**Product: eight-spindle CNC router for repeat carving**

**Who needs it**
- Joinery and furniture works that carve the same part many times: door panels, chair parts, table legs, balusters.
- They run it daily in a heated shop full of fine wood dust. Their own fitter services it.

**What it must do**
- Carve eight equal pieces at once, flat or turned between centres.
- Flat work: 2000 x 3000 mm, blanks up to 200 mm high, 500 kg spread over the table.
- Also carve two flat pieces, each up to 1000 mm wide.
- Turned work: up to 200 mm diameter, 400 to 1300 mm long.
- Change between flat and turned work without a crane.
- Copies alike within 0.2 mm.
- Rapid moves of 30 m/min along and across; spindles to at least 20,000 rpm.

**What it must fit**
- A bay 7.0 m long, 3.7 m wide and 2.4 m high, with every travel included.
- Net mass under 3.6 t, without the separate cabinet and cooler.
- 380 V, three phases, 50 Hz; 24.4 kW of installed motor power.
- Cutter shanks of 3.175 to 12.7 mm; the customers' M10 T-bolts for clamping.
- Emergency stop to IEC 60204-1, with the axes at rest within 50 mm.

**Volume and price**
- 40 machines a year.
- Middle of the market: cost matters, but less than copies that match.

**Maker**
- A general machine builder with turning, milling, grinding, welding, sheet metal, sawing, painting and assembly. Outside suppliers offer castings, forgings, extrusions, mouldings, gears, heat treatment, springs and standard drive parts.

## Design

**1. What eight cutters ask of the machine**

A 2.2 kW spindle at 24,000 rpm gives 0.88 N m. On a 12.7 mm cutter that is 0.88 / 0.00635 = 139 N, so eight push with 1110 N. Thinner cutters must be fed more lightly. On turned stock of 100 mm radius each cut asks 14 N m.

Eight pieces across 2000 mm set a pitch of 250 mm. Two pieces of 1000 mm set the cross travel instead, and I give it 1190 mm. Two heads 1000 mm apart reach both pieces once their holders are shifted 60 mm.

**2. A moving gantry with one row of heads**

A moving table 3.4 m long would sweep 6.4 m. That leaves 0.6 m of the bay to clear it off the turning stations. A gantry runs over a base of 3.85 m, so I choose that.

Two lift slides with four heads each would need their heights kept equal. One slide carries all eight heads on one bar, so they share every lift error. The bar sweeps 2120 + 1190 = 3310 mm.

**3. Turned work under the table**

Stations behind the table would lengthen the base by about 2 m. At an estimated 1.8 t for 3.85 m, that adds 0.9 t and breaks the mass limit. So the stations lie under the table, with their axis 718 mm above the floor and the table top at 850 mm.

The table rolls forward 2200 mm as a captive drawer, on grooved rollers and two 36 mm round rails. Two followers at its back run under hold-down rails once it overhangs. Drawn out with 500 kg on it:

- The followers bear up with about 5.1 kN together, an estimate (2.8 kN with the table empty); each is rated at 9.7 kN.
- The foremost pair of rollers still on the rails carries (9.96 + 5.1) / 2 = 7.5 kN each; they are rated at 1000 kg.
- Each 60 x 120 x 5 runner sees 1.46 N/mm x 2235² / 2 = 3.7 kN m, or 76 MPa.

At home, a cone on each rear knob seats in a tongue and holds the table by shape. A pin in a fork locates its front sideways.

**4. A stiff bridge and stiff wings**

The beam is a 250 x 350 x 10 steel tube on columns 2290 mm apart. Saddle and slide weigh about 285 kg, so it sags 2800 x 2290³ / (48 x 210,000 x 1.97 x 10⁸) = 0.017 mm. A 200 x 200 x 8 tube would sag 0.09 mm, nearly half of the tolerance.

The columns' fronts slope back, so that the head bar passes in front of them at its lowest.

The outermost head stands 515 mm beyond the slide's edge. The aluminium carrier alone would bend 0.16 mm there under 139 N. A steel bracket with a ledge and webs therefore backs it.

Saddle and slide are 25 mm 6061 plate. The slide plate weighs 23 kg; in steel it would weigh 67 kg, all of it hung on the lift motor.

**5. Racks for the long axes**

A 32 mm ball screw, 3.6 m long, whips at about 330 rpm. At a lead of 32 mm, 30 m/min needs 940 rpm. So the gantry runs on helical racks. The cross axis is short enough for a screw, but a rack lets it share the gantry's drive unit. Both axes have size 30 profile rails.

One drive unit serves three places: two on the gantry and one on the saddle. A 6 N m servo, a 5:1 belt and a pinion of 23.9 mm radius give 6 x 5 / 0.0239 x 0.9 = 1130 N. That is only 2% over the 1110 N of cutting across, with an assumed 0.9, and the motor's peak of twice as much covers friction for short spells only. Steady full cuts across aren't shown: a higher belt ratio, and a mesh spring to suit, must be worked out. The gantry has two units. At 35 m/min the motor turns at 1170 of its 2500 rpm.

Each unit swings on a pivot, and a spring draws its pinion into the rack. The spring's 1130 N becomes 1130 x 301 / 241 = 1410 N at the pinion. I estimate the parting force at peak load at 1190 N.

**6. Lift from two working heights**

A 25 x 5 ball screw with a 2.39 N m servo gives 2.39 x 2π / 0.005 x 0.9 = 2700 N. The slide weighs about 160 kg, or 1570 N. The motor's 4 N m brake holds it, since the weight asks only 1.25 N m at the screw.

The 380 mm stroke takes the collets from 34 mm above the stations' axis to 282 mm above the table. The motor stands straight on the screw and ends at 2165 mm, so no folded belt drive is needed.

**7. One motor for eight stations**

Eight 400 W servos would take the installed power to 26 kW. One 1.5 kW servo drives a line shaft through a 2:1 belt, and eight 30:1 worm reducers. It gives 6 x 60 x 0.65 = 234 N m, or 29 N m a station. Each reducer is rated at 20 N m against the 14 N m needed, and its clutch slips at 40 N m.

**8. Heads that are set by hand**

Each spindle sits in a holder clamped in two T-slots of the carrier. It shifts up to 90 mm sideways. A knob raises it about 33 mm or lowers it 34 mm, so all noses can be brought to one height. Water cooling avoids fans in the dust.

**9. Lines**

- Cables and water enter at a plug panel on the right sill. The heads' lines pass on through the Y, X and two Z drag chains.
- Each water hose runs unbroken from a manifold on the saddle's shelf to its spindle, so no water joint lies in a junction box.
- On an emergency stop the drives brake before they are cut off. The long axes have no brakes and would otherwise coast.

**Making, at 40 a year**

- Base, table frame, columns, beam and bracket: sawn S235 tube and bar with laser-cut plate, welded. Cast beds would need large patterns for few pieces.
- Rail and rack seats on the weldments: milled after stress relief, with 5 mm of stock. Closed tubes have a 3 mm vent.
- Saddle, slide and drive housings: milled 6061; each housing's bearing seat and pivot bore are cut in one holding.
- Headstocks and tailstocks: continuous-cast iron bar, bored from a milled sole.
- Slats and carrier: 6063 extrusions, sawn and drilled.
- Shafts: turned C45, ground where bearings sit.
- Boxes, trays and guards: laser-cut and bent sheet.
- Bought: rails, racks, ball screw, servos, spindles, reducers, chucks, rollers and chains.

**Assembly and service**

1. Level the base; fit panels, rails and racks.
2. Build the headstock and tailstock beams on the bench, line up and pin each stock, and set them in.
3. Bolt the columns under the beam, lower the gantry on to its shoes, square it and pin it.
4. Fit the gantry's two drives, then the saddle with its lift unit, the cross drive on its shelf, slide, carrier and heads.
5. Fit boxes, chains and lines.
6. Lift the finished table in and lock it.
7. Set the noses to one height.

A spindle comes out upward once its knob, collar, plug and hoses are off. Each motor that drives a belt slides 4 mm each way to tension it.

**Check against the brief**

| Target | Verdict |
|---|---|
| 2000 x 3000 x 200 flat | Met, with 282 - 200 = 82 mm for cutters over the blank; the column gussets clear the blank's edge by only 6 mm |
| Two pieces 1000 wide | Met, with holders shifted: the bar needs 565 of its 595 mm to one side |
| 500 kg on the table | Met by calculation: 7.5 of 9.8 kN on a roller, 76 of 235 MPa in a runner |
| Turned 200 x 400 to 1300 | Met: about 300 to 1500 long; a full-size blank against the chuck's jaws ends only 5 mm short of the headstock beam, and clears the tailstock beam's rear stops by 15 mm |
| Change without a crane | Drawer provided; pulling force to be tested |
| Copies within 0.2 mm | To be tested, at the outer heads first; 7 arc minutes of reducer backlash alone make 0.2 mm at 100 mm radius, so the supplier must state it |
| 30 m/min; 20,000 rpm | Met: 35 m/min; 24,000 rpm |
| Bay 7.0 x 3.7 x 2.4 m | Met: 6.17 x 3.31 x 2.17 m |
| Under 3.6 t | Met: 3.27 t net, by my sum of the parts |
| 24.4 kW | Met: 8 x 2.2 + 4 x 1.5 + 0.75 = 24.35 kW; the cabinet is planned for 380 V, three phases, 50 Hz |
| Rest within 50 mm | About 35 mm by estimate, which leaves 15 mm, or 0.026 s, for relay and drivers to react; their delay must be worked out. Planned as stop category 1 of IEC 60204-1; to be tested |
| Shanks; M10 T-bolts | Partly met: ER20 takes 1 to 13 mm; 6 mm collets are fitted, and eight each for 3.175 and 12.7 mm must go in the box but aren't in the model yet; 12 mm slots |
| Middle price | Not costed; parts and hours must be priced |
| Fine wood dust | Not shown: racks and lift screw lie open, and need covers and a bellows |

Weak spots, which stay open:

- The lift can reach 98 mm below the table top, and cutters that strike the table break and fly. So the controller's limit stands 2 mm above the table, reckoned from the lowest cutter's tip. It is lifted only while a switch on the second upper cross tube senses the flag under the table's last joist, which shows the table fully out, and the heads stand behind it; a limit on the gantry then keeps them there until they are up again. If the signal goes while they are low, axes and spindles stop; a broken wire leaves the limit in force. The lowest tip must be touched off after every change of cutters or turn of a knob. The controller can't tell when that is forgotten, and a cutter can then still strike the table. A tool setter must be added, whose reading of every tip the controller demands before each start.
- The drive units need grease under their housings. If they run dry, friction can exceed the mesh spring. They need grease nipples or dry-sliding liners.
- With 500 kg on it, the drawn-out table droops about 16 mm at its front, the followers' clearance included. The next rollers then hang close to the 2.5 mm that the rails' tapered noses can pick up. It should be emptied first, until the noses get a deeper taper or the runners a stiffer section.

design.py (build123d, millimetres) builds the pieces and their assembly, and ends with product, the parts list, where each made piece names the folder of its shop programs. Its other words: bodies: what moves as one, the first standing still; joins: how the copies of a body hold; joints: a tree, each at 0 in the pose drawn; stops: copies that meet at the end of a range; loops: pins that close a linkage; couples: gears, screws, belts and cables; cables: drawn only; order: each copy with the way it comes from, and how far; show: about six seconds of the product at work; carries: the load of its use; yearly: how many are made in a year; spec: the ratings, loads, sizes and flows of such a product; drives: what moves each axis; tools: tool points with their payload; tolerances: datums, sizes and fits that matter, by piece. Part 1 of 6:

FILE: design.py
"""Eight-spindle gantry router, 2000 x 3000, with a roll-out T-slot table over eight rotary stations.
x runs across the table, y along it from its front edge, z up from the floor."""
import cmath
import math
from collections import defaultdict
from contextlib import contextmanager
from itertools import accumulate

from build123d import *


X, Y, Z = Vector(1, 0, 0), Vector(0, 1, 0), Vector(0, 0, 1)
SIDES = (-1, 1)


def row(count, pitch, middle=0):
    return [middle + (k - (count - 1) / 2) * pitch for k in range(count)]


def grid(xs, ys):
    return [(x, y) for x in xs for y in ys]


def pair(half, middle=0):
    return [middle - half, middle + half]


# Screws; those in parts that turn, all set screws and the mesh springs' screws go in with thread lock
CLEAR = {4: 4.5, 5: 5.5, 6: 6.6, 8: 9, 10: 11, 12: 13.5}  # clearance holes
SINK = {5: (10, 6), 6: (11, 7), 8: (15, 9)}  # counterbores: diameter, depth
LEAD_IN = 0.5  # chamfer on bores and shaft ends
WASHER_T = 1.6  # ISO 7089, M6 and M8
FLUSH_HEAD = 2.24  # ISO 10642: a countersunk head's diameter, in screw diameters
DOWEL, SMALL_DOWEL = (8, 24), (5, 16)  # ISO 2338; the holes of a pair are reamed through both pieces once a joint is lined up
MILL_STOCK, DATUM_H = 5, 3  # a seat is milled down by so much once its weldment is stress-relieved; a shoulder so high is left to lay a rail or rack against
VENT, VENT_END = 3, 200  # a hole near one end lets the air out of a closed tube while it is welded and stress-relieved
SKIM = 0.5  # ground off each face of a shoe
K5, H6 = 0.01, -0.02  # on a journal that is pressed into its bearing, and on a shank that slides in
EARTH_RING, EARTH_WASHER = (6.4, 12, 1), (6.4, 11, 0.7)  # M6 ring terminal on a serrated washer: bore, outside, thickness
TRIM_WALL, TRIM_LAP = 1.5, 4  # rubber edge trim in the cable ports

# Size 30 profile rail and block
RAIL_W, RAIL_H, RAIL_WAIST, RAIL_PITCH, RAIL_SINK = 28, 26, 20.5, 80, 12
GUIDE_H, GUIDE_GAP, GUIDE_W, GUIDE_L, GUIDE_STEEL = 45, 6, 60, 97.4, 70
GUIDE_HOLES, GUIDE_THREAD = grid(pair(20), pair(20)), 10
GUIDE_NIPPLE = (GUIDE_L / 2 + 10, 0, 36)  # the tip of a block's grease nipple
Y_RAIL, X_RAIL, Z_RAIL, TAIL_RAIL = (3560, 44), (2280, 29), (690, 9), (1400, 18)  # length, screws
RAIL_CLAMP, RAIL_CLAMP_HOLES, RAIL_CLAMP_Z, RAIL_CLAMP_STUD = (39, 70), grid(pair(11), pair(11)), 22.75, 25  # hand clamp

# Helical rack and pinion; the racks are greased by brush, as the X and Y blocks are by their nipples
MODULE, HELIX, TOOTH_PITCH, PINION_TEETH, PINION_W, BACKLASH = 1.5, 19.53, 5, 30, 24, 0.15
PINION_R = PINION_TEETH * TOOTH_PITCH / math.tau
RACK, RACK_L, SHORT_RACK_L, RACK_HOLE_Y, RACK_HOLE_PITCH = 20, 670, 400, 8, 112
Y_RACKS = [(x, RACK_L) for x in row(5, RACK_L)]  # middle and length of each
X_RACKS = [*[(x, RACK_L) for x in pair(RACK_L / 2, -SHORT_RACK_L / 2)], (RACK_L, SHORT_RACK_L)]

# Base; tubes are width, height, wall
BASE_FRONT, BASE_L, BASE_HALF, CAP = -30, 3850, 1210, 5
BASE_Y, BEAM_L = BASE_FRONT + BASE_L / 2, BASE_L - 2 * CAP
SILL, LEG, SIDE_BEAM, RAIL_BEAM, CROSS = (250, 100, 6), (250, 150, 6), (300, 100, 8), (150, 100, 8), (100, 100, 6)
SILL_Z, LEG_H = 80, 300
LEG_Z = SILL_Z + SILL[1]
FRAME_Z = LEG_Z + LEG_H + SIDE_BEAM[1]  # top of side beams and cross tubes
LEG_X = BASE_HALF - LEG[0] / 2
LEG_ROW = [*pair(695), *pair(BASE_L / 2 - LEG[1] / 2)]  # from the middle of the base
CROSS_END = BASE_L / 2 - CROSS[0] / 2
FOOT_PLATE, FOOT_M = (120, 120, 20), 20
PANEL_W, PANEL_H, PANEL_T, PANEL_SET, BATTEN = 900, 296, 2, 15, (25, 5)
PANEL_X = (CROSS[0] / 2 + BASE_HALF - LEG[0]) / 2
PANEL_SCREW_X, PANEL_SCREW_Z = BASE_HALF - LEG[0] - PANEL_X - BATTEN[0] / 2, row(3, 110)
Y_PAD, Y_PAD_X, Y_RAIL_X, Y_STOP_X = (130, 20), 1162, 1145, 1159
Y_PAD_Z = FRAME_Z + RAIL_BEAM[1] + Y_PAD[1]
Y_RACK_DROP, Y_RACK_X = 4, Y_PAD_X + Y_PAD[0] / 2 - MILL_STOCK  # the rack lies in a rebate, with its back against the ledge
TRACK_X, TRACK_D, TRACK_PAD, TRACK_L = 950, 36, (60, 8), 3410  # the table's round rails
TRACK_Z, TRACK_FRONT = FRAME_Z + TRACK_PAD[1] + TRACK_D / 2, BASE_FRONT + CAP
TRACK_NOSE, TRACK_TAPER, TRACK_TIP = 125, 75, 31  # the taper picks up a roller that hangs 1.5 low
FLAG, SWITCH_HOLE = (25, 25, 30), 12.5  # what a home switch senses, and the hole that it stands in

# Table
TABLE_W, TABLE_L, TABLE_Z = 2140, 3400, 850
SLOTS, SLOT_PITCH, SLOT, SLOT_WIDE = 19, 115, 12, 22  # T-slots for M10 bolts
SLAT_H, SLAT_WALL, SLOT_FLOOR, FACING_T, SLAT_GAP = 17, 3, 5, 8, 0.4
DECK_Z = TABLE_Z - FACING_T - SLAT_H
EDGE_X = (SLOTS - 1) * SLOT_PITCH / 2  # the outermost slot
EDGE_W, SLAT_HALF = TABLE_W / 2 - EDGE_X, (SLOT_PITCH - SLAT_GAP) / 2
SLOT_X, FACING_X = row(SLOTS, SLOT_PITCH), row(SLOTS - 1, SLOT_PITCH)
SLAT_ROWS = row(6, 668)  # from the middle of the table
TABLE_BEAM, APRON, TABLE_CAP = (60, 120, 5), (50, 90, 4), 3  # runners and joists are of the front beam's tube
TABLE_BEAM_L, APRON_L, RUNNER_X, RUNNER_END, FASCIA_T = 2130, 1810, 963, 10, 3
RUNNER_L, RUNNER_SIDE = TABLE_L - TABLE_BEAM[0] - RUNNER_END, RUNNER_X + TABLE_BEAM[0] / 2
JOIST_L, OUTRIGGER_L = 2 * RUNNER_X - TABLE_BEAM[0], TABLE_BEAM_L / 2 - RUNNER_SIDE
JOIST_SET = 30  # slat screws behind a joist's middle
UNDER_Z = DECK_Z - TABLE_BEAM[1]  # underside of front beam and runners
RUNNER_Z = UNDER_Z + TABLE_BEAM[1] / 2
PULL_PAD, PULL_X, PULL_Z, EYE_ROOM = (110, 110, 12), 780, 757, 18  # EYE_ROOM: behind a pad, for the shank of a DIN 580 M16 eye
ROLLER_PAD, ROLLER_Y, ROLLER_HOLES = (90, 130, 10), (65, 1150, 1690, 2235, 3200), pair(48)
ROLLER_D, ROLLER_ROOT, ROLLER_W, ROLLER_SHEET = 72, 56, 36, 4
ROLLER_AXLE, ROLLER_NUT = 20, (24, 7)  # one pair carries the whole table, and its load, once it is drawn right out
ROLLER_Z = TRACK_Z + TRACK_D / 2 + ROLLER_ROOT / 2

# The table draws out until the stations lie open. Once its middle has passed the foremost rollers, two followers at its back bear up
# under the hold-down rails, with 2.8 kN in all, and their arms end the stroke. At home they are clear of the rails, and it lifts off
TABLE_STROKE, ARM, ARM_Z = 2200, (30, 60, 160), 605
ARM_Y = TABLE_L - RUNNER_END - ARM[1] / 2
FOLLOWER_D, FOLLOWER_W, FOLLOWER_STUD, FOLLOWER_GAP = 35, 18, (16, 1.5, 32.5), 1
FOLLOWER_SHANK, FOLLOWER_SEAT = 15.5, 16  # the plain 16 h7 shank of a KR 35, and its reamed seat in the arm; the stud goes in with thread lock
HOLD_RAIL, HOLD_RAIL_L, HOLD_RAIL_Z, STOP_PAD, TABLE_STOP_X = (30, 15), 1400, 645, (70, 60, 15), 1013
FOLLOWER_Z, TABLE_STOP_Y = HOLD_RAIL_Z - FOLLOWER_GAP - FOLLOWER_D / 2, ARM_Y - ARM[1] / 2 - TABLE_STROKE

# A switch on the second upper cross tube senses a flag under the last joist once the table is fully out; the flag passes between two stations
SWITCH_PLATE, OUT_SWITCH, OUT_FLAG_X = (8, 40, 178), (760, 1175, 745), 728  # OUT_SWITCH: on the plate's outer face; OUT_FLAG_X: the flag's sensed face

# At home a cone on each lock knob seats in a tongue at the table's back, and a pin in a fork holds its front sideways
LOCK_POST, LOCK_Z, TONGUE, LOCK_STUD, LOCK_THREAD = (60, 80), 735, (60, 70, 12), 50, 36
LOCK_Y, LOCK_POST_H = TABLE_L + LOCK_POST[1] / 2, LOCK_Z - FRAME_Z
LOCK_RAMP, LOCK_RAMP_ANGLE = 2, 15  # leads the tongue up on to its post
CONE_D, CONE_L, CONE_RIM, CONE_ANGLE = 30, 8, 6, 60
CONE_SLOPE = math.tan(math.radians(CONE_ANGLE / 2))
PIN_D, PIN_PLAY, PIN_L, PIN_TAPER, PIN_Z = 20, 0.05, 108, (12, 15), UNDER_Z - APRON[1] / 2
FORK, FORK_TOP, FORK_SLOT = (80, 190, 20), 690, 35  # FORK_SLOT: down to the middle of its round end

# Gantry
SPINDLE_Y, GANTRY_Y, Y_RANGE = 250, 615, (-220, 2780)  # GANTRY_Y: the middle of the shoes
SHOE, SHOE_X, SHOE_GUIDES = (160, 570, 20), 1165, pair(210)
SHOE_Z = Y_PAD_Z + GUIDE_H
SHOE_BOLTS = [*grid((-55, 20), pair(269)), *grid([62], row(3, 135))]  # x outward
SHOE_EDGE = sorted([*pair(25), *pair(110), *pair(225)])  # the drive plate takes the front four, and the front two dowels, on either side
SHOE_DOWELS, SHOE_EDGE_DOWELS = grid([-17], pair(269)), sorted([*pair(60), *pair(190)])
COLUMN_W, COLUMN_X, COLUMN_SOLE, COLUMN_SIDE, COLUMN_SKIN, COLUMN_BEND = 120, 1145, 15, 8, 6, 10
COLUMN_Z, COLUMN_TOE_Y, COLUMN_TOE_Z, COLUMN_KNEE_Z = SHOE_Z + SHOE[2] + COLUMN_SOLE, 365, 832, 1068
BEAM, BEAM_Y, BEAM_Z, BEAM_HALF = (250, 350, 10), 610, 1134, 1205  # front face and underside
BEAM_MID_Y, BEAM_MID_Z, BEAM_TOP = BEAM_Y + BEAM[0] / 2, BEAM_Z + BEAM[1] / 2, BEAM_Z + BEAM[1]
HEAD_L, HEAD_T, GUSSET = 395, 15, (200, 84)  # the column's head plate, and the gussets under it, which clear a blank of 2000 x 200
BEAM_SEAT_T, BEAM_SEAT_STOCK, JACK_HOLES = 12, 3, (970, 1120)  # the plates under the beam; the jack that squares it is screwed to their edge
HEAD_Z = BEAM_Z - BEAM_SEAT_T
COLUMN_H = HEAD_Z - HEAD_T - COLUMN_Z
HEAD_BOLT_X, HEAD_BOLT_Y, HEAD_DOWEL_X, DRIVER_HOLE = (890, 1030, COLUMN_X), pair(75), (840, 1055), 30
HAND_HOLE, HAND_HOLE_DROP = (110, 70), 80  # in the column's back, for the two head screws inside
X_PAD, X_RAIL_Z, X_RACK_PAD, X_RACK_Y = (40, 15), (1190, 1440), (35, 10), 740
X_RAIL_Y = BEAM_Y - X_PAD[1]
X_RACK_Z = BEAM_TOP + X_RACK_PAD[1]
X_RACK_SEAT, X_RACK_REBATE = 15, 5  # the seat ends 2 short of the pinion's teeth, in a step so deep
STOP, STOP_HOLES = (40, 54), pair(16)  # buffer blocks: along, across
STOP_LOW, STOP_HIGH = (32, 54, 55), (50, 62, 65)  # height of the buffer, of the block, and the length of its screws
BUFFER_D, BUFFER_L, X_STOP_Y, X_STROKE = 44, 50, 660, 1190
BUTTON_BOX, BUTTON_BASE, BUTTON_WALL, BUTTON_GLAND = (68, 68, 53), 27, 2.5, (24, 22)  # a stop button on each end cap and each lock post
BUTTON_HOLES, BUTTON_SET, REAR_BUTTON_Z = grid(pair(27), pair(20)), 75, 700
BEAM_EARTH, SILL_EARTH, SHELF_EARTH = (1120, 1350), 3000, (190, 840)  # earth screws

# Rack drive: z out of its plate, x toward the motor, y toward the rack
BELT_PITCH, BELT_W, MOTOR_TEETH, WHEEL_TEETH, DRIVE_BELT = 5, 25, 24, 120, 142  # HTD 5M
PULLEY_HUB, PULLEY_FLANGE, PULLEY_FACE, PULLEY_Z = 8, 1.5, 27, 15.5
BELT_Z = PULLEY_HUB + PULLEY_FLANGE + PULLEY_FACE / 2  # the belt's middle over a pulley's hub end


def belt_centres(large, small, teeth):
    """Distance between the axes of two pulleys under a belt of so many teeth."""
    r1, r2, centres = large * BELT_PITCH / math.tau, small * BELT_PITCH / math.tau, teeth * BELT_PITCH / 3
    for _ in range(30):
        lean = math.asin((r1 - r2) / centres)
        centres = (teeth * BELT_PITCH - math.pi * (r1 + r2) - 2 * lean * (r1 - r2)) / (2 * math.cos(lean))
    return round(centres, 2)


MOTOR_X = belt_centres(WHEEL_TEETH, MOTOR_TEETH, DRIVE_BELT)
SHOULDER_L, CASE_LID = 70, 15  # case and lid swing under the heads of three shoulder screws, with MoS2 grease under the case and under each disc spring
DISC_SPRING, DISC_H = (12.2, 25, 0.9), 1.1  # DIN 2093 B, 1.6 high when free: 3 x 830 N hold the case down against 800 N of thrust from the teeth
BEARING_SHIM, PIVOT_BUSH = (25.1, 32, 0.2), (12, 14, 15)  # the shim under the upper bearing is picked from a set, so that the pinion shaft has no end float
CASE_H, CASE_FLOOR, CASE_HALF, CASE_ROOM, CASE_NECK = SHOULDER_L - DISC_H - CASE_LID, 14, 113, 101, 30
MOTOR_PLATE, MOTOR_PLATE_SCREWS, TAKE_UP, MOTOR_HOLE = (130, 180, 12), grid(pair(25), pair(76)), 4, 56  # the plate slides by TAKE_UP each way
GAUGE_HOLE = (100, CASE_HALF, PULLEY_Z + BELT_Z)  # a belt gauge goes in here; a screw shuts it
CASE_TAIL, CASE_TAIL_HALF, CASE_BREAK, CASE_CORNER = MOTOR_X + 100, 62, 130, 20
CASE_SCREWS, CASE_DOWELS = [*grid([-100], pair(55)), *grid([70], pair(92))], grid([0], pair(107))
PIVOT, PIVOT_D, SWING_BOLTS, SWING_HOLE = (MOTOR_X + 85, 0), 12, grid([-88], pair(88)), 14.5
MOUNT_T, PINION_HOLE, RACK_DEPTH = 20, 60, 33  # RACK_DEPTH: the rack's middle under the plate's face
LUG, LUG_X, LUG_Y, LUG_HOLES = (50, 20, 25), -60, 128, pair(16)
SPRING_D, SPRING_WIRE, SPRING_COILS, SPRING_FREE, SPRING_L = 24, 4.5, 5, 48, 38  # 1130 N, so 1410 N at the pinion; peak force parts the teeth with 1190 N
SPRING_WASHER, END_WASHER = (8.4, 23, 4), (6.4, 28, 4)  # the end washer lies sunk in the pinion
PINION_BORE, PINION_SEAT, SHAFT_BODY, SHAFT_END, SHAFT_STEP = 20, 20.02, 30, -40.5, 2.5  # the pinion is pressed on
SHAFT_SHOULDER = CASE_H - BEARING_SHIM[2]
PINION_KEY, WHEEL_KEY = (6, 6, 25, -25), (8, 7, 28, 35)  # DIN 6885 A, fitted without play: width, height, length; middle
Y_PINION_Y, Y_PINION_Z = 770, Y_PAD_Z - Y_RACK_DROP - RACK + MODULE - PINION_R
Y_PLATE = [(-400, 80), (-130, -125), (305, -125), (400, -40), (400, 112), (75, 112), (0, 150), (-120, 150), (-195, 112), (-400, 112)]
Y_PLATE_SCREWS, Y_PLATE_DOWELS = [[(GANTRY_Y + y - Y_PINION_Y, SHOE_Z + SHOE[2] / 2 - Y_PINION_Z) for y in ys] for ys in (SHOE_EDGE[:4], SHOE_EDGE_DOWELS[:2])]
Y_SWITCH, HANGER_X, HANGER_Y, HANGER_HOLES = (-150, -25), 250, -105, pair(18)
X_PINION_Y = X_RACK_Y + RACK - MODULE + PINION_R
B6001, B6004, B6005, B7204 = (12, 28, 8, 17.1), (20, 42, 12, 27), (25, 47, 12, 32), (20, 47, 14, 28.6)  # bore, outside, width, over the inner ring
LIP_12, LIP_20, LIP_25, JOURNAL = 24, 36, 40, B6005[0] + K5  # the lips that outer rings bear on, by the bearing's bore

# Servos: flange, its thickness, spigot, its height, bolt circle, screw, shaft, its length, body length
SERVO_130, SERVO_80 = (130, 14, 110, 5, 145, 8, 22, 54.5, 185), (80, 10, 70, 3, 90, 6, 19, 35, 170)

# Saddle and Z unit; x from the ball screw
SADDLE_X, SADDLE_T, SADDLE_HALF, SADDLE_NECK = 50, 25, 450, 310
SADDLE_Z, SADDLE_H, SADDLE_WING = 1140, 700, (1155, 1540)
SADDLE_Y = X_RAIL_Y - GUIDE_H  # back face
SADDLE_TOP, X_GUIDES = SADDLE_Z + SADDLE_H, pair(370)
SHELF_D, SHELF_Z, SHELF_SCREWS = 345, X_RACK_Z + RACK / 2 + RACK_DEPTH, [*pair(100), *pair(190), *pair(410)]
X_SWITCH, PUMP_AT, PUMP_HOLES = (-400, 710), (385, 740), pair(52)
SADDLE_HOLES = grid(pair(60), [1832])
RIB, Z_RAIL_X, RIB_SCREWS, RIB_DOWELS = (50, 45), 255, [*pair(120), *pair(280)], pair(200)
Z_RAIL_Y = SADDLE_Y - SADDLE_T - RIB[1]
Z_RANGE = (-320, 60)  # the collets come down to 34 over the stations' axis, and up to 282 over the table
Z_GUIDES, Z_SWITCH_Y, Z_SWITCH_Z = (1531, 1722), 508, 1745
SCREW_Y, SCREW_D, SCREW_LEAD, SCREW_L = 460, 25, 5, 620
NUT_D, NUT_L, NUT_FLANGE, NUT_FLANGE_T, NUT_FLATS, NUT_CIRCLE = 40, 51, 62, 10, 48, 51  # DIN 69051 flanged nut
NUT_HOLES = [(NUT_CIRCLE / 2 * math.cos(math.radians(a)), NUT_CIRCLE / 2 * math.sin(math.radians(a))) for a in (0, 45, 135, 180, 225, 315)]
NUT_BLOCK, NUT_Z, NUT_SCREWS, NUT_DOWELS = (120, 86, 65), 1590, grid(pair(28), (1603, 1636)), [(0, 1620)]  # one dowel, blind at both ends; the screw squares the block
NUT_OIL = Vector(NUT_FLANGE / 2 + 8, 0, -NUT_FLANGE_T / 2).rotate(Axis.Z, 22.5)  # the mouth of the fitting in its oil hole
FOOT_BLOCK_H, FOOT_BLOCK_Y, FOOT_SCREWS, FOOT_DOWELS = 30, 430, pair(48), pair(28)  # floating bearing
PAD_D, PAD_L, PAD_X = 20, 25, pair(48)  # Z buffers
FOOT_BLOCK_Z = NUT_Z + Z_RANGE[0] - PAD_L - FOOT_BLOCK_H
TOP_HALF, TOP_FRONT, TOP_T = 280, 405, 20
TOP_EDGE_SCREWS, TOP_DOWELS, SEAT_Z = [*pair(45), *pair(150)], pair(100), SADDLE_TOP + TOP_T
TOP_SPARE_SCREWS = grid([*pair(133), *pair(204)], [-30])  # these, and the small holes in saddle and seat, take a bellows where one is ordered
SEAT_FLANGE, SEAT_BODY, SEAT_D, SEAT_H, SEAT_WINDOW, SEAT_WINDOW_Z = (180, 14), 136, 2 * (SCREW_Y - TOP_FRONT), 135, (92, 78, 11), 77
SEAT_SCREWS, SEAT_DOWELS, SEAT_LIP, SEAT_THROAT, SEAT_WINDOW_D, SEAT_HOLE_Z = grid(pair(79), pair(32)), grid(pair(79), [0]), 40, 50, 82, 18
COUPLING_D, COUPLING_L, COUPLING_Z, SCREW_END = 40, 66, 52, (17, 43, 80)  # drive end: diameter, from, to

# Slide and carrier
SLIDE_HALF, SLIDE_T, SLIDE_Z, SLIDE_H = 360, 25, 1198, 473
SLIDE_TOP, SLIDE_SCREW_Z = SLIDE_Z + SLIDE_H, (1431, 1622)
BLOCK_BAR, BLOCK_BAR_Z = (70, 25), (1395, SADDLE_TOP - Z_RANGE[1] - PAD_L)  # two bars behind the slide carry its blocks, above its top edge
SLIDE_Y = Z_RAIL_Y - GUIDE_H - BLOCK_BAR[1] - SLIDE_T  # front face
Z_FLAG, Z_FLAG_X, Z_FLAG_TAIL, Z_FLAG_SCREWS = (40, 20), -170, 28, pair(10)  # the block on the slide's top edge, which the Z switch senses
CARRIER, CARRIER_L, CARRIER_SLOTS = (45, 100), 2120, pair(34)
CARRIER_SLOT, CARRIER_LIP, CARRIER_ROOM, CARRIER_VOID = 9, 5, (17, 11), (8, 37, 40)  # void: from, to, height
BRACKET_T, BRACKET_HALF, BRACKET_TOP, BRACKET_KNEE, BRACKET_END, BRACKET_SEAM = 10, 1030, 1405, 870, (1260, 1336), 2
CARRIER_Y, CARRIER_Z = SLIDE_Y - BRACKET_T - CARRIER[0], SLIDE_Z + CARRIER[1] / 2
LEDGE_T, LEDGE_SCREWS, LEDGE_SCREW_Y, WEB, WEB_X = 10, row(10, 212), 29, (40, 88, 8), [*pair(260), *pair(840)]
BRACKET_SCREWS = [(0, 1352), *grid([*pair(105), *pair(315)], [1382]), *grid(pair(210), [1331])]
CARRIER_SCREWS = row(3, 250)
OILER, OILER_Z, OILER_HOLES, OILER_OUTLETS = (110, 16, 16), 1583, pair(46), row(5, 16)

# Spindles and holders; heights from the carrier's middle
HEAD_PITCH = 250
HEADS = row(8, HEAD_PITCH)
SPINDLE_D, SPINDLE_L, SPINDLE_TOP, SPINDLE_NOSE = 80, 213, 83, 259  # SPINDLE_NOSE: from the top to the collet's mouth
PLUG_AT, NIPPLES, NIPPLE_H = (0, -20), grid(pair(17), [17]), 26
BACK, BACK_SCREWS, NUT_BAR = (160, 100, 15), pair(70), (16, 8)
JAW_X, JAW_FRONT, JAW_BACK, COLLAR_BACK = (-50, 62), -55, CARRIER_Y - BACK[2] - SPINDLE_Y, 50
BAND_T, CLAMP_T, RING_Z, CLAMP_Z, COLLAR_Z = 17, 41, 33, -47, -106
SLIT, SLIT_Y, PINCH_X, PINCH_DEEP, JAW_SCREWS, JAW_DOWELS = 2, -20, 52, 22, pair(30), pair(43)  # ring and block are pinned on one 80 mandrel
LIFT_AT, LIFT_SINK, KNOB_D, KNOB_Z, KNOB_STUD, KNOB_PLAY = (-38, -42), (17, 9), 52, 84, 192, 0.1  # the play is set by its two lock nuts
LEVER_ANGLES = (-80, -104, -70, -112, -108, -88, -102, -20)

# Junction boxes; x outward from a box's middle
BOX, BOX_X, BOX_Z, BOX_T, BOX_LIP = (360, 118, 63), 295, 1583, 2, 18
LID_SCREWS, BOX_SCREWS = grid(row(3, 168), pair(49)), grid((-160, 35), [-35])
GLAND_M, GLAND_X, GLAND_Z, GLAND_L, GLAND_BORE = 32, row(3, 90), 31.5, 36, 27
NECK, NECK_SCREWS, BOX_PORT, BOX_EARTH = (118, 103), grid(pair(44), (16, 44)), (76, 40), (-135, -35)
NECK_GAP = 2  # under the chain's end
STRIP, STRIP_Y, STRIP_HOLES = (230, 22, 26), -7, pair(108)
BOX_NUTS, CLINCH_HOLE = grid(STRIP_HOLES, [STRIP_Y]), 5.4  # M4 clinch nuts

# Water manifolds, on the shelf behind the Z chain posts: each hose runs from there to its spindle without a joint
MANIFOLD, MANIFOLD_AT, MANIFOLD_HOLES, GALLERIES = (150, 48, 25), ((-365, 810), (215, 770)), pair(67), pair(12)
WATER_OUTLETS, WATER_INLET, OUTLET_FITTING, INLET_FITTING = row(4, 20, -18), 42, (14, 16), (19, 20)  # push-in fittings: diameter, height

# Drag chains: width, height, link pitch, the radius at which it runs, and the least that its links allow
Z_CHAIN, BIG_CHAIN, CHAIN_END, CHAIN_WALL, CHAIN_PLAY = (106, 44, 45, 125, 75), (106, 74, 89, 100, 100), (60, 7), 8, 0.1
Z_SEAT, BIG_SEAT = Z_CHAIN[1] / 2 + 1, BIG_CHAIN[1] / 2 + 1  # from a chain's middle line to the face that its end pieces stand on
Z_REACH, BIG_REACH = Z_CHAIN[1] / 2 + CHAIN_END[0], BIG_CHAIN[1] / 2 + CHAIN_END[0]  # from a chain's last pivot to its end
X_LINKS, Y_LINKS, Z_LINKS = 15, 22, 19
Z_CHAIN_X, Z_CHAIN_Y, Z_CHAIN_FIXED = 267, SLIDE_Y - BOX[2] + BOX_T + Z_SEAT, 1700
X_CHAIN_FIXED, X_CHAIN_MOVING, Y_CHAIN_FIXED = 470, 363, 2420
CHAIN_HOLES = grid([30], (15, 37))  # from a chain's end
TRAY, TRAY_L, TRAY_T, TRAY_HOLES, TRAY_SCREW_Z, TRAY_PORT = (130, 88), 1850, 2, row(4, 580), 25, (190, 96)
X_TRAY_Z, DUCT_Z, Y_TRAY_Y, Y_TRAY_Z, TRAY_PORT_X = 1425, 1225, 1585, 90, 310
X_CHAIN_Y, X_CHAIN_Z = BEAM_Y + BEAM[0] + TRAY[0] / 2, X_TRAY_Z + TRAY_T + BIG_SEAT
Y_CHAIN_X, Y_CHAIN_Z = BASE_HALF + TRAY[0] / 2, Y_TRAY_Z + TRAY_T + BIG_SEAT
POST, POST_T, POST_PORT_X, POST_PORT = (150, 40), 3, 10, (96, 110, 105)  # port: width, height, middle
POST_FOOT, POST_FOOT_Y, POST_HOLES = (170, 70, 8), 11, grid(pair(55), (-14, 30))
Z_POST_X, Z_POST_H, X_POST_X, X_POST_H, X_POST_HEAD = 250, 435, 340, 485, 108
HANGER_W, HANGER_T, HANGER_FOOT = 70, 4, 66

# The cables' way from the Y chain up to the duct on the beam's back, and the clips that lead the left drive's down
CABLE_TUBE, CABLE_TUBE_Y, CABLE_TUBE_Z, CABLE_TUBE_SCREWS, CABLE_TUBE_PORT = (120, 80, 3), 1130, 520, (-15, 85), (104, 64)
CABLE_TUBE_X = SHOE_X + SHOE[0] / 2 + MOUNT_T + CABLE_TUBE[0] / 2
CORNER_HALF, CORNER_CUT, CORNER_SCREWS = CABLE_TUBE[0] / 2 + 7, 90, (980, 1130)
CLIP_D, CLIP_W, CLIP_H, CLIP_SCREW, CLIP_LEG = 20, 15, 12.8, 19, (26, 2.2)
BEAM_CLIP, COLUMN_CLIP = (-1050, DUCT_Z + TRAY[1] / 2), (-1170, 900)

PLUG_PANEL, PLUG_PANEL_Y, PLUG_PANEL_T, PLUG_PANEL_FOOT = (255, 135), 3160, 4, 70  # 68 under the Y chain, which sags by 54 at most
PLUG_PANEL_HOLES, SOCKETS, SOCKET_Z, SOCKET_PORT, SOCKET_HOLES = grid([45], (20, 65)), row(3, 50, 95), 72, (36, 86), grid(pair(16), pair(51.5))
SOCKET_FLANGE = (43, 113, 4)  # housing size 16 B
COUPLERS, COUPLER_M = grid(pair(18, 211), pair(22, SOCKET_Z)), 20

# Rotary stations; z along the axis toward the stock
STATION_Z, HEADSTOCK_Y, TAILSTOCK_Y, TAIL_STROKE = 718, 3078, 1420, 1200
BEARER_X, TAIL_PAD, TAIL_PAD_L, TAIL_RAIL_Y = 500, (60, 15), 1600, 1925
STOCK_BEAM, STOCK_BEAM_L, TAIL_BEAM_W, TAIL_BEAM_Y, HEAD_BEAM_Y = (160, 25), 1820, 200, 1325, 3080
TAIL_RAIL_Z = FRAME_Z + TAIL_PAD[1]
STOCK_BEAM_Z = TAIL_RAIL_Z + GUIDE_H
CENTRE_H = STATION_Z - STOCK_BEAM_Z - STOCK_BEAM[1]
RISER, RISER_HOLES, TAIL_GUIDE_Y, TAIL_CLAMP_Y = 60, pair(55), 40, (-78, -34)  # four clamps hold 8 kN; eight quills thrust with 7.1 kN at most
HEADSTOCK, HEADSTOCK_BOLTS, HEADSTOCK_RECESS = (70, 37, 90), (-22, -64), 24  # width, height over the axis, length
HEADSTOCK_DOWELS, TAILSTOCK_DOWELS = [(-24, -10), (24, -62)], [(22, -12), (-22, -128)]
CIRCLIP_GROOVE, CIRCLIP_T = (49.5, 1.85), 1.75  # DIN 472, for a bore of 47
REDUCER_L, WORM_DROP, REDUCER_HOLES, WORM_RATIO = 58, 30, [(-27, 27), (27, 27), (-27, -44), (27, -44)], 30
REDUCER_HALF, REDUCER_PILOT, PILOT_DEPTH, WORM_END = 40, (55, 3), 3.5, 58
WORK_TAIL, WORK_KEY, NOSE_M, NOSE_PITCH, NOSE_COLLAR, NOSE_GROOVE = (14, -146), (5, 5, 32, -119), 33, 3.5, (40, 2, 10), (28, 17)  # M33 x 3.5 wood-lathe nose
NOSE_END, WORK_THREAD, WORK_RELIEF = 35, (1.5, -89.5), (22.5, 3)
CHUCK_SCREW_Z, CHUCK_POCKET = 3.5, (6.1, 3)  # the chuck's set screw stands in a pocket, which is spotted through it once the chuck is tight
LINE_D, LINE_COUPLING, LINE_GRIP = 12, (40, 44), 13  # each worm is coupled to the next by two bellows couplings and a length of line shaft
COUPLING_X = WORM_END - LINE_GRIP + LINE_COUPLING[1] / 2  # from a station
LINE_END = COUPLING_X + LINE_COUPLING[1] / 2 - LINE_GRIP
LINE_L, JACK_HALF = HEAD_PITCH - 2 * LINE_END, HEAD_PITCH / 2 - LINE_END
LINE_Y, LINE_Z, ROTARY_TEETH, ROTARY_BELT = HEADSTOCK_Y + HEADSTOCK[2] + REDUCER_L / 2, STATION_Z - WORM_DROP, 48, 96
ROTARY_X = belt_centres(ROTARY_TEETH, MOTOR_TEETH, ROTARY_BELT)
JACK_D, JACK_KEY, JACK_BELT_Z = 16, (5, 5, 32, 0), 2  # the belt drives a jack shaft in the middle, which runs in two plates on a block
JACK_BLOCK, JACK_BLOCK_X, JACK_BOLTS, JACK_SCREWS, JACK_DOWELS = (70, 90, 44), -80, pair(11), [(-103, -4), (-57, 52)], [(-57, -4), (-103, 52)]
JACK_PLATE_T, JACK_PLATE_HALF, JACK_PLATE_NOTCH, JACK_PLATE_ENDS = 12, 67, (-32, -18), (32, 228)
ROTARY_MOTOR_HOLE, GUARD_HOLES, GUARD_T = 112, (25, 75), 1.5
SHAFT_GUARD, SHAFT_GUARD_HOLES = (62, 60, 12, -7), pair(12)  # from its screws: rear wall, top, lower edge of rear and front wall
SHAFT_GUARD_L, SHAFT_GUARD_X = 46, pair(60)
LINE_GUARD_L, LINE_GUARD_X = HEAD_PITCH - 2 * REDUCER_HALF - 4, [x for x in row(len(HEADS) - 1, HEAD_PITCH) if x]
TAILSTOCK, TAILSTOCK_BOLTS, QUILL_LOCK, CENTRE_LOCK = (64, 35, 140), (-35, -115), -22, 10
QUILL_D, QUILL_L, QUILL_OUT, QUILL_PLAY, QUILL_BORE, QUILL_NUT = 32, 130, 20, 0.04, 16, 30
QUILL_SLOT, TAIL_CAP, TAIL_CAP_HOLES = (6.2, 3, -60, 0), (60, 12, 4), pair(23)  # slot: width, depth, from, to; cap: diameter, thickness, spigot
FEED_M, FEED_L, FEED_COLLAR, FEED_JOURNAL, FEED_FLAT = 12, 70, (20, 6), (12, 38), (1, 14)


# ---- Features -----------------------------------------------------------------------------------------------------------------
LOW, HIGH = (Align.CENTER, Align.CENTER, Align.MIN), (Align.CENTER, Align.CENTER, Align.MAX)


def on(points, z):
    return [(x, y, z) for x, y in points]


def block(xs, ys, zs, mode=Mode.ADD):
    """A block from face to face."""
    with Locations((sum(xs) / 2, sum(ys) / 2, sum(zs) / 2)):
        Box(abs(xs[1] - xs[0]), abs(ys[1] - ys[0]), abs(zs[1] - zs[0]), mode=mode)


def studs(points, out, d, length):
    """Round bosses that stand on a face which looks along out."""
    with Locations(*[Plane(p, z_dir=out) for p in points]):
        Cylinder(d / 2, length, align=LOW)


def holes(points, out, d, depth):
    """Holes in a face which looks along out; a tapped hole has its thread's diameter."""
    with Locations(*[Plane(p, z_dir=out) for p in points]):
        Cylinder(d / 2, depth, align=HIGH, mode=Mode.SUBTRACT)


def counterbores(points, out, m, depth):
    holes(points, out, CLEAR[m], depth)
    holes(points, out, *SINK[m])


def countersinks(points, out, m, depth, bore=None):
    holes(points, out, bore or CLEAR[m], depth)
    with Locations(*[Plane(p, z_dir=out) for p in points]):
        Cone(m / 2, FLUSH_HEAD * m / 2, (FLUSH_HEAD - 1) * m / 2, align=HIGH, mode=Mode.SUBTRACT)


def dowel_holes(points, out, depth=None, dowel=DOWEL):
    """Without a depth: blind, for half of the dowel."""
    holes(points, out, dowel[0], depth or dowel[1] / 2 + 2)


def slots(points, z, width, depth):
    """Slots along x in a face that looks up, in which a motor slides to tension its belt."""
    with BuildSketch(Plane.XY.offset(z)) as outline:
        with Locations(*points):
            SlotCenterToCenter(2 * TAKE_UP, width)
    extrude(outline.sketch, amount=-depth, mode=Mode.SUBTRACT)


def seat(point, out, d, depth):
    """A fitted bore with its lead-in."""
    holes([point], out, d, depth)
    with Locations(Plane(point, z_dir=out)):
        Cone(d / 2, d / 2 + LEAD_IN, LEAD_IN, align=HIGH, mode=Mode.SUBTRACT)


def turned(*outline):
    """The half section of a round piece: radius, height."""
    with BuildSketch(Plane.XZ) as half:
        Polygon(*outline, align=None)
    return half.sketch


def tube(width, height, wall):
    """A hollow section across x."""
    with BuildSketch(Plane.YZ) as section:
        RectangleRounded(width, height, 2 * wall)
        RectangleRounded(width - 2 * wall, height - 2 * wall, wall, mode=Mode.SUBTRACT)
    return section.sketch


def folded(plane, outside, thickness, radius):
    """The section of sheet that is bent square, to the left, at each corner of its outside."""
    corners = [Vector(p) for p in outside]
    lefts = [Z.cross((b - a).normalized()) * thickness for a, b in zip(corners, corners[1:])]
    inside = [p + a + b for p, a, b in zip(corners, [Vector()] + lefts, lefts + [Vector()])]
    with BuildSketch(plane) as section:
        Polygon(*corners, *inside[::-1], align=None)
        for points, r in ((inside, radius), (corners, radius + thickness)):
            fillet([section.vertices().sort_by_distance(p)[0] for p in points[1:-1]], r)
    return section.sketch


def key_seat(radius, width, depth, length, middle):
    """The outline of a keyway in the +x side of a shaft, on its floor."""
    with BuildSketch(Plane((radius - depth, 0, middle), x_dir=Z, z_dir=X)) as outline:
        SlotOverall(length, width)
    return outline.sketch


def key_depth(key):
    return key[1] / 2 + 0.5


def servo_holes(servo, x=0):
    return grid(pair(servo[4] / math.sqrt(8), x), pair(servo[4] / math.sqrt(8)))


def rail_holes(rail):
    return row(rail[1], RAIL_PITCH)


def rack_holes(lengths):
    return [x for middle, length in lengths for x in row(round(length / RACK_HOLE_PITCH), RACK_HOLE_PITCH, middle)]


def stop_holes(half_gap):
    """The screws of two buffer blocks whose buffers stand so far from the middle."""
    return grid(pair(half_gap + BUFFER_L + STOP[0] / 2), STOP_HOLES)


def vent(section, length, out):
    """In the wall of a tube that looks along out."""
    width, height, wall = section
    holes([(VENT_END - length / 2, out.Y * width / 2, out.Z * height / 2)], out, VENT, wall)


def plain_tube(section, length, vented=-Z):
    with BuildPart() as part:
        extrude(tube(*section), amount=length / 2, both=True)
        vent(section, length, vented)
    return part.part


def plain_bar(length, width, height):
    with BuildPart() as part:
        Box(length, width, height, align=LOW)
    return part.part


def end_cap(section, thickness):
    with BuildPart() as part:
        with BuildSketch():
            RectangleRounded(section[0], section[1], 2 * section[2])
        extrude(amount=thickness)
    return part.part


# ---- Base ---------------------------------------------------------------------------------------------------------------------
def make_sill_left():
    with BuildPart() as sill:
        extrude(tube(*SILL), amount=BEAM_L / 2, both=True)
        holes([(x, 0, -SILL[1] / 2) for x in LEG_ROW], -Z, FOOT_M + 4, SILL[2])
    return sill.part


def make_sill_right():
    """Carries the chain tray and the plug panel"""
    with BuildPart() as sill:
        add(make_sill_left())
        low = Y_TRAY_Z - SILL_Z - SILL[1] / 2
        holes([(Y_TRAY_Y - BASE_Y + x, -SILL[0] / 2, low + TRAY_SCREW_Z) for x in TRAY_HOLES], -Y, 6, SILL[2])
        holes([(PLUG_PANEL_Y - BASE_Y + x, -SILL[0] / 2, low + z) for x, z in PLUG_PANEL_HOLES], -Y, 6, SILL[2])
        holes([(SILL_EARTH - BASE_Y, -SILL[0] / 2, 0)], -Y, 6, SILL[2])
    return sill.part


def make_leg():
    return plain_tube(LEG, LEG_H, Z)


def make_side_beam():
    return plain_tube(SIDE_BEAM, BEAM_L)


def make_rail_beam():
    return plain_tube(RAIL_BEAM, BEAM_L, Y)


def make_lower_cross_tube():
    return plain_tube(CROSS, 2 * (BASE_HALF - SILL[0]))


def make_upper_cross_tube():
    return plain_tube(CROSS, 2 * (BASE_HALF - SIDE_BEAM[0]))


def make_post():
    return plain_tube(CROSS, LEG_H, Z)


def make_bearer():
    return plain_tube(CROSS, CROSS_END - LEG_ROW[0] - CROSS[0])


def make_sill_cap():
    return end_cap(SILL, CAP)


def make_side_cap():
    """Closes a side beam and the rail beam on it."""
    step, top = RAIL_BEAM[0], RAIL_BEAM[1]
    with BuildPart() as cap:
        with BuildSketch() as outline:
            Polygon((0, top), (-step, top), (-step, 0), (-SIDE_BEAM[0], 0), (-SIDE_BEAM[0], -SIDE_BEAM[1]), (0, -SIDE_BEAM[1]), align=None)
            fillet(outline.vertices(), SIDE_BEAM[2])
        extrude(amount=CAP / 2, both=True)
    return cap.part


def make_foot_plate():
    with BuildPart() as plate:
        Box(*FOOT_PLATE, align=HIGH)
        holes([(0, 0, 0)], Z, FOOT_M, FOOT_PLATE[2])
    return plate.part


def make_batten():
    with BuildPart() as batten:
        Box(PANEL_H - 20, *BATTEN, align=HIGH)
        holes([(z, 0, 0) for z in PANEL_SCREW_Z], Z, 4, BATTEN[1])
    return batten.part


def make_infill_panel():
    with BuildPart() as panel:
        with BuildSketch():
            RectangleRounded(PANEL_W, PANEL_H, 2)
        extrude(amount=PANEL_T)
        holes(on(grid(pair(PANEL_SCREW_X), PANEL_SCREW_Z), PANEL_T), Z, CLEAR[4], PANEL_T)
    return panel.part


def y_rail_pad(hand):
    """The rail lies against a shoulder, and the racks in a rebate of the -y edge."""
    xs, half, rail_y, rack_y = (0, hand * BEAM_L / 2), Y_PAD[0] / 2, Y_PAD_X - Y_RAIL_X, Y_PAD_X - Y_RACK_X  # half of the length
    taps = grid(rail_holes(Y_RAIL), [rail_y]) + [(x, Y_PAD_X - Y_STOP_X + y) for x, y in stop_holes((Y_RANGE[1] - Y_RANGE[0] + SHOE[1]) / 2)]
    with BuildPart() as pad:
        block(xs, pair(half), (-Y_PAD[1], 0))
        block(xs, (rail_y + RAIL_W / 2, half), (0, DATUM_H))
        block(xs, (-half, rack_y), (-Y_PAD[1], -Y_RACK_DROP), Mode.SUBTRACT)
        holes([(x, y, 0) for x, y in taps if x * hand > 0], Z, 8, Y_PAD[1])
        holes([(x, rack_y, -Y_RACK_DROP - RACK_HOLE_Y) for x in rack_holes(Y_RACKS) if x * hand > 0], -Y, 6, 14)
    return pad.part


def make_y_rail_pad_left():
    return y_rail_pad(-1)


def make_y_rail_pad_right():
    return y_rail_pad(1)


def make_track_pad():
    return plain_bar(TRACK_L, *TRACK_PAD)


def make_track():
    with BuildPart() as track:
        Cylinder(TRACK_D / 2, TRACK_L - TRACK_NOSE)
    return track.part


def make_track_nose():
    """Butt-welded to the track's front end, and dressed flush."""
    r = TRACK_D / 2
    with BuildPart() as nose:
        revolve(turned((0, -TRACK_NOSE), (r, -TRACK_NOSE), (r, -TRACK_TAPER), (TRACK_TIP / 2, 0), (0, 0)))
    return nose.part


def make_hold_down_rail():
    return plain_bar(HOLD_RAIL_L, *HOLD_RAIL)


def make_stop_pad():
    with BuildPart() as pad:
        Box(*STOP_PAD, align=HIGH)
        holes(on(grid([0], STOP_HOLES), 0), Z, 8, STOP_PAD[2])
    return pad.part


def make_locating_fork():
    """Tacked on with the table locked at home; y = 0 is its top"""
    wide, high, thick = FORK
    with BuildPart() as fork:
        block(pair(wide / 2), (-high, 0), (-thick, 0))
        with BuildSketch():
            SlotCenterToCenter(2 * FORK_SLOT, PIN_D, rotation=90)
        extrude(amount=-thick, mode=Mode.SUBTRACT)
    return fork.part


def make_lock_post():
    """The table stops against two of these, and is clamped down on them"""
    with BuildPart() as post:
        Box(*LOCK_POST, LOCK_POST_H, align=LOW)
        top = post.faces().sort_by(Axis.Z)[-1]
        chamfer(top.edges().sort_by(Axis.Y)[0], LOCK_RAMP / math.tan(math.radians(LOCK_RAMP_ANGLE)), LOCK_RAMP, reference=top)
        holes([(0, 0, LOCK_POST_H)], Z, 12, LOCK_THREAD)
        holes([(x, LOCK_POST[1] / 2, REAR_BUTTON_Z - FRAME_Z + z) for z, x in BUTTON_HOLES], Y, 4, 8)
    return post.part


def make_switch_plate():
    """Holds the switch that shows the table fully out"""
    with BuildPart() as plate:
        Box(*SWITCH_PLATE, align=LOW)
        holes([(SWITCH_PLATE[0] / 2, 0, OUT_SWITCH[2] - FRAME_Z)], X, SWITCH_HOLE, SWITCH_PLATE[0])
    return plate.part


def make_home_flag():
    return plain_bar(FLAG[2], FLAG[0], FLAG[1])


def stop_block(heights):
    centre, top, _ = heights
    with BuildPart() as stop:
        Box(*STOP, top, align=LOW)
        counterbores([(0, y, top) for y in STOP_HOLES], Z, 8, top)
        holes([(STOP[0] / 2, 0, centre)], X, 10, 22)
    return stop.part


def make_low_stop():
    return stop_block(STOP_LOW)


def make_high_stop():
    return stop_block(STOP_HIGH)


# ---- Table --------------------------------------------------------------------------------------------------------------------
def make_table_beam():
    with BuildPart() as beam:
        extrude(tube(*TABLE_BEAM), amount=TABLE_BEAM_L / 2, both=True)
        holes([(x, 0, TABLE_BEAM[1] / 2) for x in SLOT_X], Z, 5, TABLE_BEAM[2])
        holes([(x, -TABLE_BEAM[0] / 2, PULL_Z - RUNNER_Z) for x in pair(PULL_X)], -Y, EYE_ROOM, TABLE_BEAM[2])
    return beam.part


def flat_tube(length, screws):
    """The front beam's tube laid flat, to pass over the rotary stations"""
    with BuildPart() as part:
        extrude(tube(TABLE_BEAM[1], TABLE_BEAM[0], TABLE_BEAM[2]), amount=length / 2, both=True)
        holes(on(screws, TABLE_BEAM[0] / 2), Z, 5, TABLE_BEAM[2])
    return part.part


def make_joist():
    return flat_tube(JOIST_L, grid(SLOT_X[1:-1], [JOIST_SET]))


def make_outrigger():
    """Carries an edge slat outside the runner; it fits either side."""
    return flat_tube(OUTRIGGER_L, grid([EDGE_X - RUNNER_SIDE - OUTRIGGER_L / 2], pair(JOIST_SET)))


def make_apron():
    with BuildPart() as apron:
        extrude(tube(*APRON), amount=APRON_L / 2, both=True)
        holes([(0, APRON[0] / 2, 0)], Y, PIN_D, APRON[0])
        vent(APRON, APRON_L, Y)
    return apron.part


def make_locating_pin():
    """Welded through both walls of the apron"""
    r, (tip, taper), c = (PIN_D - PIN_PLAY) / 2, PIN_TAPER, LEAD_IN
    with BuildPart() as pin:
        revolve(turned((0, 0), (r - c, 0), (r, c), (r, PIN_L - taper), (tip / 2, PIN_L), (0, PIN_L)))
    return pin.part


def make_runner():
    return plain_tube(TABLE_BEAM, RUNNER_L)


def make_follower_arm():
    """Its hole is reamed from +x, FOLLOWER_SEAT deep."""
    with BuildPart() as arm:
        Box(*ARM, align=LOW)
        holes([(ARM[0] / 2, 0, FOLLOWER_Z - ARM_Z)], X, FOLLOWER_STUD[0], ARM[0])
    return arm.part


def make_joist_cap():
    return end_cap(TABLE_BEAM, TABLE_CAP)


def make_apron_cap():
    return end_cap(APRON, TABLE_CAP)


def make_runner_end():
    return end_cap(TABLE_BEAM, RUNNER_END)


def make_lock_tongue():
    """Tacked on as it lies on its post. Its open slot passes the knob's stud, but not the cone; y from the knob"""
    wide, long, thick = TONGUE
    with BuildPart() as tongue:
        with BuildSketch() as outline:
            with Locations((0, (long - LOCK_POST[1]) / 2)):
                Rectangle(wide, long)
            with Locations((0, long / 2)):
                SlotCenterToCenter(long, CLEAR[12], rotation=90, mode=Mode.SUBTRACT)
            fillet(outline.vertices().group_by(Axis.Y)[-1], 5)
        extrude(amount=thick)
        with Locations((0, 0, thick)):
            Cone(CONE_D / 2 - thick * CONE_SLOPE, CONE_D / 2, thick, align=HIGH, mode=Mode.SUBTRACT)
    return tongue.part


def make_lock_cone():
    """Screwed up against the knob's hub, with thread lock"""
    r, c = CONE_D / 2, LEAD_IN
    with BuildPart() as cone:
        revolve(turned((0, -CONE_L), (r - CONE_L * CONE_SLOPE, -CONE_L), (r, 0), (r, CONE_RIM - c), (r - c, CONE_RIM), (0, CONE_RIM)))
        holes([(0, 0, CONE_RIM)], Z, 12, CONE_RIM + CONE_L)
    return cone.part


def make_fascia():
    """One flush face over the table's front beam and the apron under it."""
    half = [(APRON_L / 2 + TABLE_CAP, -APRON[1]), (APRON_L / 2 + TABLE_CAP, 0), (TABLE_BEAM_L / 2 + TABLE_CAP, 0), (TABLE_BEAM_L / 2 + TABLE_CAP, TABLE_BEAM[1])]
    with BuildPart() as fascia:
        with BuildSketch() as outline:
            Polygon(*half, *[(-x, y) for x, y in half[::-1]], align=None)
            fillet(outline.vertices(), 2)
        extrude(amount=FASCIA_T)
        holes([(x, PULL_Z - UNDER_Z, FASCIA_T) for x in pair(PULL_X)], Z, EYE_ROOM, FASCIA_T)
    return fascia.part


def make_pull_pad():
    with BuildPart() as pad:
        with BuildSketch():
            RectangleRounded(PULL_PAD[0], PULL_PAD[1], 3)
        extrude(amount=PULL_PAD[2])
        holes([(0, 0, PULL_PAD[2])], Z, 16, PULL_PAD[2])
    return pad.part


def make_roller_pad():
    with BuildPart() as pad:
        Box(*ROLLER_PAD, align=LOW)
        holes([(TRACK_X - RUNNER_X, y, 0) for y in ROLLER_HOLES], -Z, 8, ROLLER_PAD[2])
    return pad.part

def slat(reach):
    """An extrusion with its T-slot at y = 0 and a chamber on either side; its screws lie flush in the slot's floor."""
    flank = [(SLOT / 2, SLAT_H), (SLOT / 2, SLAT_H - SLAT_WALL), (SLOT_WIDE / 2, SLAT_H - SLAT_WALL), (SLOT_WIDE / 2, SLOT_FLOOR)]
    with BuildPart() as part:
        with BuildSketch(Plane.YZ):
            Polygon((-SLAT_HALF, SLAT_H), (-SLAT_HALF, 0), (reach, 0), (reach, SLAT_H), *flank, *[(-y, z) for y, z in flank[::-1]], align=None)
            for side, edge in zip(SIDES, (SLAT_HALF, reach)):
                with Locations((side * (edge + SLOT_WIDE / 2) / 2, SLAT_H / 2)):
                    Rectangle(edge - SLOT_WIDE / 2 - 2 * SLAT_WALL, SLAT_H - 2 * SLAT_WALL, mode=Mode.SUBTRACT)
        extrude(amount=TABLE_L / 2, both=True)
        countersinks([(x, 0, SLOT_FLOOR) for x in SLAT_ROWS], Z, 5, SLOT_FLOOR)
    return part.part


def make_slat():
    return slat(SLAT_HALF)


def make_edge_slat():
    return slat(EDGE_W)


def make_facing():
    return plain_bar(TABLE_L, SLOT_PITCH - SLOT, FACING_T)


def make_edge_facing():
    return plain_bar(TABLE_L, EDGE_W - SLOT / 2, FACING_T)


# ---- Gantry -------------------------------------------------------------------------------------------------------------------
SHOE_GUIDE_HOLES = [(Y_RAIL_X - SHOE_X + u, y + v) for y in SHOE_GUIDES for u, v in GUIDE_HOLES]
COLUMN_FRONT = [(COLUMN_TOE_Y, 0), (COLUMN_TOE_Y, COLUMN_TOE_Z - COLUMN_Z), (BEAM_Y, COLUMN_KNEE_Z - COLUMN_Z), (BEAM_Y, COLUMN_H)]


def make_shoe():
    with BuildPart() as shoe:
        Box(*SHOE, align=LOW)
        counterbores(on(SHOE_GUIDE_HOLES, SHOE[2]), Z, 8, SHOE[2])
        holes(on(SHOE_BOLTS, SHOE[2]), Z, 10, SHOE[2])
        holes([(SHOE[0] / 2, y, SHOE[2] / 2) for y in SHOE_EDGE], X, 8, 18)
        dowel_holes(on(SHOE_DOWELS, SHOE[2]), Z)
        dowel_holes([(SHOE[0] / 2, y, SHOE[2] / 2) for y in SHOE_EDGE_DOWELS], X)
    return shoe.part


def make_column_sole():
    """The same from either end; its underside is faced on the welded column."""
    with BuildPart() as sole:
        with BuildSketch():
            RectangleRounded(SHOE[0], SHOE[1], 4)
        extrude(amount=-COLUMN_SOLE)
        holes(on(SHOE_BOLTS, 0), Z, CLEAR[10], COLUMN_SOLE)
        dowel_holes(on(SHOE_DOWELS, 0), Z, COLUMN_SOLE)
        holes([(COLUMN_X - SHOE_X, end * (BEAM_MID_Y - GANTRY_Y + y), 0) for end, y in grid(SIDES, HEAD_BOLT_Y)], Z, DRIVER_HOLE, COLUMN_SOLE)
    return sole.part


def make_column_front():
    """Toe, slope and neck in one plate."""
    with BuildPart() as front:
        with BuildSketch(Plane.YZ):
            with BuildLine():
                FilletPolyline(*[(y - BEAM_Y, z) for y, z in COLUMN_FRONT], radius=COLUMN_BEND + COLUMN_SKIN)
                offset(amount=COLUMN_SKIN, side=Side.RIGHT)
            make_face()
        extrude(amount=COLUMN_W / 2, both=True)
    return front.part


def make_column_side():
    """Its front edge follows the inside of the front plate."""
    rise = math.atan2(COLUMN_KNEE_Z - COLUMN_TOE_Z, BEAM_Y - COLUMN_TOE_Y)
    drop, back = COLUMN_SKIN * math.tan((math.pi / 2 - rise) / 2), BEAM[0] - COLUMN_SKIN
    toe, toe_top, knee, neck = [(y - BEAM_Y + COLUMN_SKIN, z - drop * bent) for (y, z), bent in zip(COLUMN_FRONT, (0, 1, 1, 0))]
    with BuildPart() as side:
        with BuildSketch() as outline:
            Polygon(toe, (back, 0), (back, COLUMN_H), neck, knee, toe_top, align=None)
            fillet(outline.vertices().sort_by_distance((*toe_top, 0))[0], COLUMN_BEND)
            fillet(outline.vertices().sort_by_distance((*knee, 0))[0], COLUMN_BEND + 2 * COLUMN_SKIN)
        extrude(amount=COLUMN_SIDE / 2, both=True)
    return side.part
